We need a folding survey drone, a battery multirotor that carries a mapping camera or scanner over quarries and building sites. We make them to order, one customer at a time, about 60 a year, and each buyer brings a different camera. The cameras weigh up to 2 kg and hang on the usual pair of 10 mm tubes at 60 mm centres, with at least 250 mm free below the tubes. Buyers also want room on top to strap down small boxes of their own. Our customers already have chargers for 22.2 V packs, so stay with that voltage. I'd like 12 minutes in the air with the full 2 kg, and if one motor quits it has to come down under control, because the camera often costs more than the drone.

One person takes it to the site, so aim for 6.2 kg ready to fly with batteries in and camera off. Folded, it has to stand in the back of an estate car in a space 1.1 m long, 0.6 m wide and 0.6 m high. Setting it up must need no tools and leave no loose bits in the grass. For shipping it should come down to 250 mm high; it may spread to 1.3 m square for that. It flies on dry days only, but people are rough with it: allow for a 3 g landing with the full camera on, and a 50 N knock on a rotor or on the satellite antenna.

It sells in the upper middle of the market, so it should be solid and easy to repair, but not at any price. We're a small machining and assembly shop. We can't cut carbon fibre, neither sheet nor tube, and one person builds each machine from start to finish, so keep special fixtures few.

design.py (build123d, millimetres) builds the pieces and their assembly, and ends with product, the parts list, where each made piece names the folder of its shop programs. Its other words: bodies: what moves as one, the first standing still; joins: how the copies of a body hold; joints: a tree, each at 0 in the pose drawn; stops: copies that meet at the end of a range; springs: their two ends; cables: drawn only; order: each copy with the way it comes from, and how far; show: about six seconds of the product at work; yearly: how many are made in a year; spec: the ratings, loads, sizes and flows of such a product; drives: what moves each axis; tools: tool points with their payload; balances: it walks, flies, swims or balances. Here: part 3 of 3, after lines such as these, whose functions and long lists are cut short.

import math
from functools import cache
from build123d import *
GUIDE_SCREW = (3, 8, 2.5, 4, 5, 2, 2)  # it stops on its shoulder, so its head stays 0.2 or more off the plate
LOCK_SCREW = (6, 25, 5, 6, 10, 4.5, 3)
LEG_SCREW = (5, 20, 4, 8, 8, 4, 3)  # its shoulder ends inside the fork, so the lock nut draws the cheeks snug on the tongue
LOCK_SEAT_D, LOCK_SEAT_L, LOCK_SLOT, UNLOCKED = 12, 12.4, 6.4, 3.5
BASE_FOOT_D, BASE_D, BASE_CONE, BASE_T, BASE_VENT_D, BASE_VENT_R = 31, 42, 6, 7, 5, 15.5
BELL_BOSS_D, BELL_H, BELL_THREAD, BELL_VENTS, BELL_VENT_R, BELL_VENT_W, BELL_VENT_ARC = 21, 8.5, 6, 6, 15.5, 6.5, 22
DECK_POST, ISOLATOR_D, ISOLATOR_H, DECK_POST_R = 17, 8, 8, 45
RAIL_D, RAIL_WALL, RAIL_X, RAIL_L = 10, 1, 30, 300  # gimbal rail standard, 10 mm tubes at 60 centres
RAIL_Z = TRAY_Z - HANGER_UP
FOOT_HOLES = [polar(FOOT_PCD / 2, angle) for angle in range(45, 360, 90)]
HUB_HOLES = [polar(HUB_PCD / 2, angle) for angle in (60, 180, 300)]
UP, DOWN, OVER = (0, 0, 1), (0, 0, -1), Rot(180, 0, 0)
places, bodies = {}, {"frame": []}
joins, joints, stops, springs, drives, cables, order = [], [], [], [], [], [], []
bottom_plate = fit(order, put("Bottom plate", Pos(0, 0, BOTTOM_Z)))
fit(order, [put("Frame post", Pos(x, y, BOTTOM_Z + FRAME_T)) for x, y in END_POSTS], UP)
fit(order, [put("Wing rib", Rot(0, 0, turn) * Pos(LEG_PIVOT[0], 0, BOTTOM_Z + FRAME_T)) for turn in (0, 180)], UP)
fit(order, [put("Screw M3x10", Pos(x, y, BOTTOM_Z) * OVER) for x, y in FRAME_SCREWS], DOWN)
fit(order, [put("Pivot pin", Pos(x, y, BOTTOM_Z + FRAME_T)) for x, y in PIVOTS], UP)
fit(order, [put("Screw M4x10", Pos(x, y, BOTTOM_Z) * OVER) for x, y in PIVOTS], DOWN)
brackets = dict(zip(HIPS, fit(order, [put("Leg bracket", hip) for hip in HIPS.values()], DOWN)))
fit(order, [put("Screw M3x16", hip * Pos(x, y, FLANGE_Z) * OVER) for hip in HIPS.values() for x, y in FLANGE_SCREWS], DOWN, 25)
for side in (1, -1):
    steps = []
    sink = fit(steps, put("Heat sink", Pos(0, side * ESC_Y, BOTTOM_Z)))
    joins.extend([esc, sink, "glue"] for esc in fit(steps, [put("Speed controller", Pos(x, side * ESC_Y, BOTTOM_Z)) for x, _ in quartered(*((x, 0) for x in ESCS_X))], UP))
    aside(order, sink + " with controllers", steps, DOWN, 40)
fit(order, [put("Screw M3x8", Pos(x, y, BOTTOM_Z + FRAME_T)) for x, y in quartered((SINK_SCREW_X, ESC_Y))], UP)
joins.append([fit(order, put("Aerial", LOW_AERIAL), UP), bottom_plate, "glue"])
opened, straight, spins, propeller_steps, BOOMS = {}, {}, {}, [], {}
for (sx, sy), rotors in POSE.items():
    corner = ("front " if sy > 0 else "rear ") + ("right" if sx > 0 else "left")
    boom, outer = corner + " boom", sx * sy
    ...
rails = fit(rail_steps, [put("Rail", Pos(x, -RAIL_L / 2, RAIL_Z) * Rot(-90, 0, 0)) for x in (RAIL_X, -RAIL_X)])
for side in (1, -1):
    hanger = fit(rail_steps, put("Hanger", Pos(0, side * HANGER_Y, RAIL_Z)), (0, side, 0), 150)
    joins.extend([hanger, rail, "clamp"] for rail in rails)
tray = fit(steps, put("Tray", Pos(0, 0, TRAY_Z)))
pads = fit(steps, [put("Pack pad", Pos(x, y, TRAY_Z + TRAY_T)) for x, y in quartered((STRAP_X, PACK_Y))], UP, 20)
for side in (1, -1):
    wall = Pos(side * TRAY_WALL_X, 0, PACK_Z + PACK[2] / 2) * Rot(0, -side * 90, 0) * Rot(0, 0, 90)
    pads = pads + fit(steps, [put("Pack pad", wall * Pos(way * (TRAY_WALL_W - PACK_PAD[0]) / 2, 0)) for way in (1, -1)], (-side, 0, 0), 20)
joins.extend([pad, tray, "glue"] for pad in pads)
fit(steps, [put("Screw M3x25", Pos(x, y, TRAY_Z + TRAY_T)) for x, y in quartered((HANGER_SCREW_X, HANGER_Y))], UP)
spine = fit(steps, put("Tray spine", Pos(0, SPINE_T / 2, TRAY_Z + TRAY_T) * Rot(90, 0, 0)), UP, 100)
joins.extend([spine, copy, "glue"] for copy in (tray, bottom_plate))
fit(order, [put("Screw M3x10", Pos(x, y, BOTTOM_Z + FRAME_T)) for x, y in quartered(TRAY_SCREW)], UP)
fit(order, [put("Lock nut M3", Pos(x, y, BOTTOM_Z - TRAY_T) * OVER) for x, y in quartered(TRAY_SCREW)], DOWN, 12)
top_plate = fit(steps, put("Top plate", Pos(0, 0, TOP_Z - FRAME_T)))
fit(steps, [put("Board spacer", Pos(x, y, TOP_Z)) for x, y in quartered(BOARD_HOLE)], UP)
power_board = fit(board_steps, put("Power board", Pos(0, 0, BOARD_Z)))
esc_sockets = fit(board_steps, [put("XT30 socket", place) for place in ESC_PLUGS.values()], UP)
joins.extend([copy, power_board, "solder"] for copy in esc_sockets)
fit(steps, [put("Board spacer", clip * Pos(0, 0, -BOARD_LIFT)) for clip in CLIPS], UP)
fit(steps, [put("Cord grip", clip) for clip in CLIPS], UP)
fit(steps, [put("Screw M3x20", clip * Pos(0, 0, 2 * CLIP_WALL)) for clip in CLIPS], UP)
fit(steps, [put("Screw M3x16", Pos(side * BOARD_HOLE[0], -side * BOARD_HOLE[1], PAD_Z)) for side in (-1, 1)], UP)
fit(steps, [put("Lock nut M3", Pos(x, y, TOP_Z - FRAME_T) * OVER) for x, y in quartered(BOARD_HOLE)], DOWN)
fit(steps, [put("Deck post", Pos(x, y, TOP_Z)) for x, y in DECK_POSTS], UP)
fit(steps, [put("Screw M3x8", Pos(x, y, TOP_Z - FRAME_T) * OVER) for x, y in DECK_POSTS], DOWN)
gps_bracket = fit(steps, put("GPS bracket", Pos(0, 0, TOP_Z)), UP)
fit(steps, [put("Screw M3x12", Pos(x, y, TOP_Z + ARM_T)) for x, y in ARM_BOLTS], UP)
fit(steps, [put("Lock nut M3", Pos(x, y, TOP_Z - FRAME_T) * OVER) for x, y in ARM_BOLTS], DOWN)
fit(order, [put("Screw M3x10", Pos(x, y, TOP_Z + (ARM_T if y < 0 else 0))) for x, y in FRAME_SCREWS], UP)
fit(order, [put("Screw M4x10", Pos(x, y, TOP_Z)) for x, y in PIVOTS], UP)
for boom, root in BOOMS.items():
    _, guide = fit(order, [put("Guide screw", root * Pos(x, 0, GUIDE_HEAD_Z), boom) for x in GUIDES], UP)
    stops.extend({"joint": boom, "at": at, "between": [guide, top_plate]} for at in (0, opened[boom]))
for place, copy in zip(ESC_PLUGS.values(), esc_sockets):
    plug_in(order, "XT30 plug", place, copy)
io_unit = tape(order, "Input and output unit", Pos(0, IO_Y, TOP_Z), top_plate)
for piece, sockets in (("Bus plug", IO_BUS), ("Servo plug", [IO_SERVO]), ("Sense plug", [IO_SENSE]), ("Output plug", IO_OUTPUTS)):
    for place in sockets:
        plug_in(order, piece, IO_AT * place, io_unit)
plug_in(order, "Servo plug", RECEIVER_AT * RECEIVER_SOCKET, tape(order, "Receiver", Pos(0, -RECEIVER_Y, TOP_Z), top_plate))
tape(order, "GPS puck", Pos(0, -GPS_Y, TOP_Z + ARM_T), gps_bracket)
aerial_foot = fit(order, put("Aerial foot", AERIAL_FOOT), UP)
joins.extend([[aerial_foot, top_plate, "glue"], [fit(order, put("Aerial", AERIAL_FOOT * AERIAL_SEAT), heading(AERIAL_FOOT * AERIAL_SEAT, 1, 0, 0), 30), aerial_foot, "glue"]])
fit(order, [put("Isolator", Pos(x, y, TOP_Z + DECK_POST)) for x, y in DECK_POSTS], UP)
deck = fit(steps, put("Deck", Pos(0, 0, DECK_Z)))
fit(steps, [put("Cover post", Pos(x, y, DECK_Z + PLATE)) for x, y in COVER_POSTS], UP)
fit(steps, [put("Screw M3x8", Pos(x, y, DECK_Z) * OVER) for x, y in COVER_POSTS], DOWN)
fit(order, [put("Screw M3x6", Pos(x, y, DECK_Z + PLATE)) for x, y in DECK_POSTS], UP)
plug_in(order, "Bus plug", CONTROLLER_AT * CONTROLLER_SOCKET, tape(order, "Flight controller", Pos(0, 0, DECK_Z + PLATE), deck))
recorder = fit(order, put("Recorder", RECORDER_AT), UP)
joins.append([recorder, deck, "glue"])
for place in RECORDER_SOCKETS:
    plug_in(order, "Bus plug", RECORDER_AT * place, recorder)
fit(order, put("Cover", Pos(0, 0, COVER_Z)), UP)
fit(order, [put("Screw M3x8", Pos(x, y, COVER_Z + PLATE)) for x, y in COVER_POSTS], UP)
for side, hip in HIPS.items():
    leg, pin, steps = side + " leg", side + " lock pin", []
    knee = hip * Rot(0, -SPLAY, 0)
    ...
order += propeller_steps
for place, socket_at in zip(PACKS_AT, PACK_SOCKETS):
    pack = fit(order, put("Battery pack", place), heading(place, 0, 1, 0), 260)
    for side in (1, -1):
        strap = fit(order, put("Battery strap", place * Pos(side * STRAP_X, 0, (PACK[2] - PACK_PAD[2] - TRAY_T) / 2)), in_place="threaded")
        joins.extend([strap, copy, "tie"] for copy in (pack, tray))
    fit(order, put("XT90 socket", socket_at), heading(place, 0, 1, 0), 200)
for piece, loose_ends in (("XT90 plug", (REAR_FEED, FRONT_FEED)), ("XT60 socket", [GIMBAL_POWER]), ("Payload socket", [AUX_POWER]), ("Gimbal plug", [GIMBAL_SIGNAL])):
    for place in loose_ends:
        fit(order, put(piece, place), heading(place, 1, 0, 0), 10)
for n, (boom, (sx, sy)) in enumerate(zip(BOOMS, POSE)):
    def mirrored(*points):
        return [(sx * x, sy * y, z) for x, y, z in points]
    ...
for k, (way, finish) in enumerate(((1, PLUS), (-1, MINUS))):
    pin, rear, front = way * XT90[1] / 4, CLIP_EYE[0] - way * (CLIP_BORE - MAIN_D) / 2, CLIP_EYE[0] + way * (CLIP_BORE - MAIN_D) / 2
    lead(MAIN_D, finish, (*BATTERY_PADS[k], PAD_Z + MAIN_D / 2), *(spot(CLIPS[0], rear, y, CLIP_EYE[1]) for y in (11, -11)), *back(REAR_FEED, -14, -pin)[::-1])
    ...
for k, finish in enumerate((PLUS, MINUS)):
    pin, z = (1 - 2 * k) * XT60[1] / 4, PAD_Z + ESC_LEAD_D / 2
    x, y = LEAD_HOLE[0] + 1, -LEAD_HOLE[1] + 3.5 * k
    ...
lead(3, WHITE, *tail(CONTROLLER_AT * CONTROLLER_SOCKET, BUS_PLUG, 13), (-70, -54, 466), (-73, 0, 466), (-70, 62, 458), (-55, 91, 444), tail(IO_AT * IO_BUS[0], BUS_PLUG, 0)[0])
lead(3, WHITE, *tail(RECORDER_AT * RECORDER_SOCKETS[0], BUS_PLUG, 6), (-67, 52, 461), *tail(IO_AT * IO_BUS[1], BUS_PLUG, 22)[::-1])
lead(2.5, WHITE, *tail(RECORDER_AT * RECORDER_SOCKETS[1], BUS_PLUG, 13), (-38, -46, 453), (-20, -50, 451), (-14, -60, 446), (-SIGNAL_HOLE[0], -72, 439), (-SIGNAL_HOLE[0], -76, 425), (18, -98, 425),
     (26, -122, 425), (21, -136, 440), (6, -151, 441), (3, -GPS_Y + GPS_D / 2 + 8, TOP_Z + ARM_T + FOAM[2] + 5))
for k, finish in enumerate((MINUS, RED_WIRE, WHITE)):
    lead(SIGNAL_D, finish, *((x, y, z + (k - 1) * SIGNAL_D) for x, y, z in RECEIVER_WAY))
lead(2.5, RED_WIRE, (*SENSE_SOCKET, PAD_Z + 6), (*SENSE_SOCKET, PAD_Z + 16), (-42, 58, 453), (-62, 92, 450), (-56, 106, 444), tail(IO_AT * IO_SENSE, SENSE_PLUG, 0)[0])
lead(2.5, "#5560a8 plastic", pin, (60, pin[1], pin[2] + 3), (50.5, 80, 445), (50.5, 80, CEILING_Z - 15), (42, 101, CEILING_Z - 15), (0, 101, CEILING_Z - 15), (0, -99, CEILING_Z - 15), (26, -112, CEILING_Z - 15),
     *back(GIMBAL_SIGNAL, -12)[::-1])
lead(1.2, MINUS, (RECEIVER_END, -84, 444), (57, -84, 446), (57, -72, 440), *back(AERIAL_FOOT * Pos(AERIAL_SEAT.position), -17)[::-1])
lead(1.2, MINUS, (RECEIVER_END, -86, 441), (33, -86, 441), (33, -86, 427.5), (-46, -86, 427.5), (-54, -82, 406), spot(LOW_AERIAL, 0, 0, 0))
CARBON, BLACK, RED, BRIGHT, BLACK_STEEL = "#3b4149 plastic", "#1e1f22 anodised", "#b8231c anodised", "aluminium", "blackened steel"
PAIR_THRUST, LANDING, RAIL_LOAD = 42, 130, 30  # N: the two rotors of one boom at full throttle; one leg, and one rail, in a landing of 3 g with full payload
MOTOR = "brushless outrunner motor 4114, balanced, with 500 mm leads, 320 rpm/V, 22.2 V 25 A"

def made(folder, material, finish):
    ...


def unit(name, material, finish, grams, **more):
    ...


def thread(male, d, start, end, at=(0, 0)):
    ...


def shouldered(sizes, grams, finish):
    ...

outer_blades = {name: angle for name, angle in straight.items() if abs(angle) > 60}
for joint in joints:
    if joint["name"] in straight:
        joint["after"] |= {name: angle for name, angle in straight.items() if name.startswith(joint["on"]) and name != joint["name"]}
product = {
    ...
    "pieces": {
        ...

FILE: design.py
        "Pack pad": made("pack_pad", "rubber EPDM", "black rubber"),
        "Motor base": unit(MOTOR, "aluminium", BRIGHT, 22, threads=[thread(False, 3, 0, BASE_T, at) for at in FOOT_HOLES]),
        "Stator": unit(MOTOR, "copper", "copper", 72),
        "Flux ring": unit(MOTOR, "steel", BLACK_STEEL, 40),
        "Bell": unit(MOTOR, "aluminium", BRIGHT, 21, threads=[thread(False, 2.5, BELL_H, BELL_H - BELL_THREAD, at) for at in HUB_HOLES]),
        "Flight controller": unit("flight controller with gyros, accelerometers and barometer, 5 V 1 W", "aluminium", "grey paint", 45),
        "Input and output unit": unit("input and output unit, 8 motor outputs, 5 V 0.5 W", "ABS", "white plastic", 32),
        "Recorder": unit("flight data recorder and bus hub, 5 V 0.3 W", "ABS", "white plastic", 8),
        "Receiver": unit("radio receiver 2.4 GHz, 16 channels S.BUS, 5 V 0.5 W", "ABS", "#4b5561 plastic", 13),
        "GPS puck": unit("GPS and compass module, 5 V 0.5 W", "ABS", "white plastic", 45),
        "Aerial": unit("cased board aerial 2.4 GHz", "ABS", "black plastic", 2),
        "Speed controller": unit("brushless speed controller 40 A with aluminium heat plate, 6S 25.2 V, opto", "aluminium", "#1d7a35 plastic", 26),
        "Battery pack": unit("lithium polymer battery pack 6S 22.2 V 8 Ah 25C with protection and thermistor", "PVC", "#2a2d33 plastic", 1080),
        "Grommet": unit("oval grommet for a 26 x 12 slot in a 1.2 wall", "rubber", "black rubber", 0.4),
        "Cord grip": unit("nylon P-clip cable clamp 9.5", "PA6", "black plastic", 0.5),
        "Battery strap": unit("hook and loop strap 20 x 300, rubber faced", "fabric", "black plastic", 6),
        "Cable tie": unit("cable tie 3.5 x 140", "PA6", "black plastic", 0.5),
        "Lead wrap": unit("cloth harness tape 14 wide", "fabric", "black plastic", 0.3),
        "XT90 plug": unit("XT90 connector, male, 90 A", "PA6", "#e6c62f plastic", 8),
        "XT90 socket": unit("XT90-S connector, female, 90 A", "PA6", "#e6c62f plastic", 9),
        "XT60 socket": unit("XT60 connector, female, 60 A", "PA6", "#dd9a2c plastic", 4),
        "XT30 socket": unit("XT30PW connector, female, right angle for a board, 30 A", "PA6", "#e6c62f plastic", 1.3),
        "XT30 plug": unit("XT30U connector, male, 30 A", "PA6", "#e6c62f plastic", 1),
        "Phase socket": unit("keyed 3 way connector with snap-in bullet contacts, female, 30 A", "PA6", "black plastic", 2),
        "Phase plug": unit("keyed 3 way connector with snap-in bullet contacts, male, 30 A", "PA6", "black plastic", 2),
        "Payload socket": unit("keyed latching connector, 2 way at 4.2, female, 9 A", "PA6", "white plastic", 2),
        "Bus plug": unit("keyed bus plug, 5 way", "PA6", "white plastic", 1),
        "Gimbal plug": unit("keyed plug, 4 way at 2.54", "PA6", "white plastic", 1),
        "Servo plug": unit("keyed servo plug, 3 way at 2.54", "PA6", "black plastic", 0.5),
        "Sense plug": unit("keyed plug, 4 way at 2.54, single row", "PA6", "black plastic", 0.6),
        "Output plug": unit("keyed servo plug, 3 way at 2.54", "PA6", "black plastic", 0.5),
        "Isolator": unit("silicone gel vibration mount 8 x 8, 0.6 N/mm along and 0.2 N/mm across, M3 stud and M3 thread", "silicone", "black rubber", 1.5,
                         threads=[thread(True, 3, 0, -6), thread(False, 3, ISOLATOR_H, ISOLATOR_H - 5)]),
        "Board spacer": unit("nylon spacer 3.2 x 6 x 4", "PA6", "white plastic", 0.1),
        "Lock pin": unit("ball-lock pin 5 x 22", "stainless steel 304", "stainless steel", 9),
        "Guide screw": shouldered(GUIDE_SCREW, 0.8, BLACK_STEEL),
        "Lock screw": shouldered(LOCK_SCREW, 8.5, "zinc steel"),
        "Leg bolt": shouldered(LEG_SCREW, 5, BLACK_STEEL),
        "Blade screw": {"bought": "ISO7380 M3x12", "finish": "stainless steel"},
        "Blade washer": unit("PTFE shim washer 6.2 x 11 x 0.5", "PTFE", "black plastic", 0.07),
        "Blade O-ring": {"bought": "ORING 6x2", "material": "rubber EPDM"},
        "Hub screw": {"bought": "ISO4762 M2.5x8"},
        "Motor screw": {"bought": "ISO10642 M3x10", "finish": BLACK_STEEL},
        **{f"Screw M3x{n}": {"bought": f"ISO7380 M3x{n}", "finish": BLACK_STEEL} for n in (6, 8, 10, 12, 16, 20, 25)},
        **{f"Bolt M3x{n}": {"bought": f"ISO7380 M3x{n}", "finish": BLACK_STEEL} for n in (30, 35)},
        "Bolt M3x40": {"bought": "ISO4762 M3x40", "finish": BLACK_STEEL},
        "Screw M4x10": {"bought": "ISO7380 M4x10", "finish": BLACK_STEEL},
        "Lock nut M3": {"bought": "ISO10511 M3", "finish": BLACK_STEEL},
        "Lock nut M4": {"bought": "ISO10511 M4", "finish": BLACK_STEEL},
    },
    # "glue" is epoxy in the booms, legs and tray, heat-conducting adhesive under the speed controllers, and adhesive tape elsewhere
    # "press" on a plug is its own fit in the socket that it is sold for
    # Every screw in tapped metal, the shoulder screws too, goes in with medium thread locker, which joins can't name
    # Lock screws are tightened to 1 N m and guide screws to 0.25 N m, no more: they seat on narrow shoulders, in sleeves that only their bond keeps from turning
    "bodies": bodies, "joins": joins, "joints": joints, "stops": stops, "springs": springs, "drives": drives, "cables": cables, "order": order,
    "balances": True,
    "tools": [{"on": rails[0], "at": [0, 0, RAIL_Z], "payload_kg": 2}],
    "show": [{"move": {boom + " lock": UNLOCKED for boom in BOOMS}, "seconds": 0.4},
             {"move": opened, "seconds": 1.2},
             {"move": {boom + " lock": 0 for boom in BOOMS}, "seconds": 0.4},
             {"move": outer_blades, "seconds": 1},
             {"move": {name: angle for name, angle in straight.items() if name not in outer_blades}, "seconds": 0.5},
             {"move": {rotor: hand * 1440 for rotor, hand in spins.items()}, "seconds": 2.7, "steady": True}],
    "spec": {"grams": 6200, "volts": 22.2,
             "loads": [{"on": "Tee-1", "newtons": LANDING, "way": UP}, {"on": "Skid cap-1", "newtons": LANDING, "way": UP}, {"on": "Motor mount-1", "newtons": PAIR_THRUST, "way": UP},
                       {"on": rails[0], "newtons": RAIL_LOAD, "way": DOWN, "at": [RAIL_X, 0, RAIL_Z]}]},
}
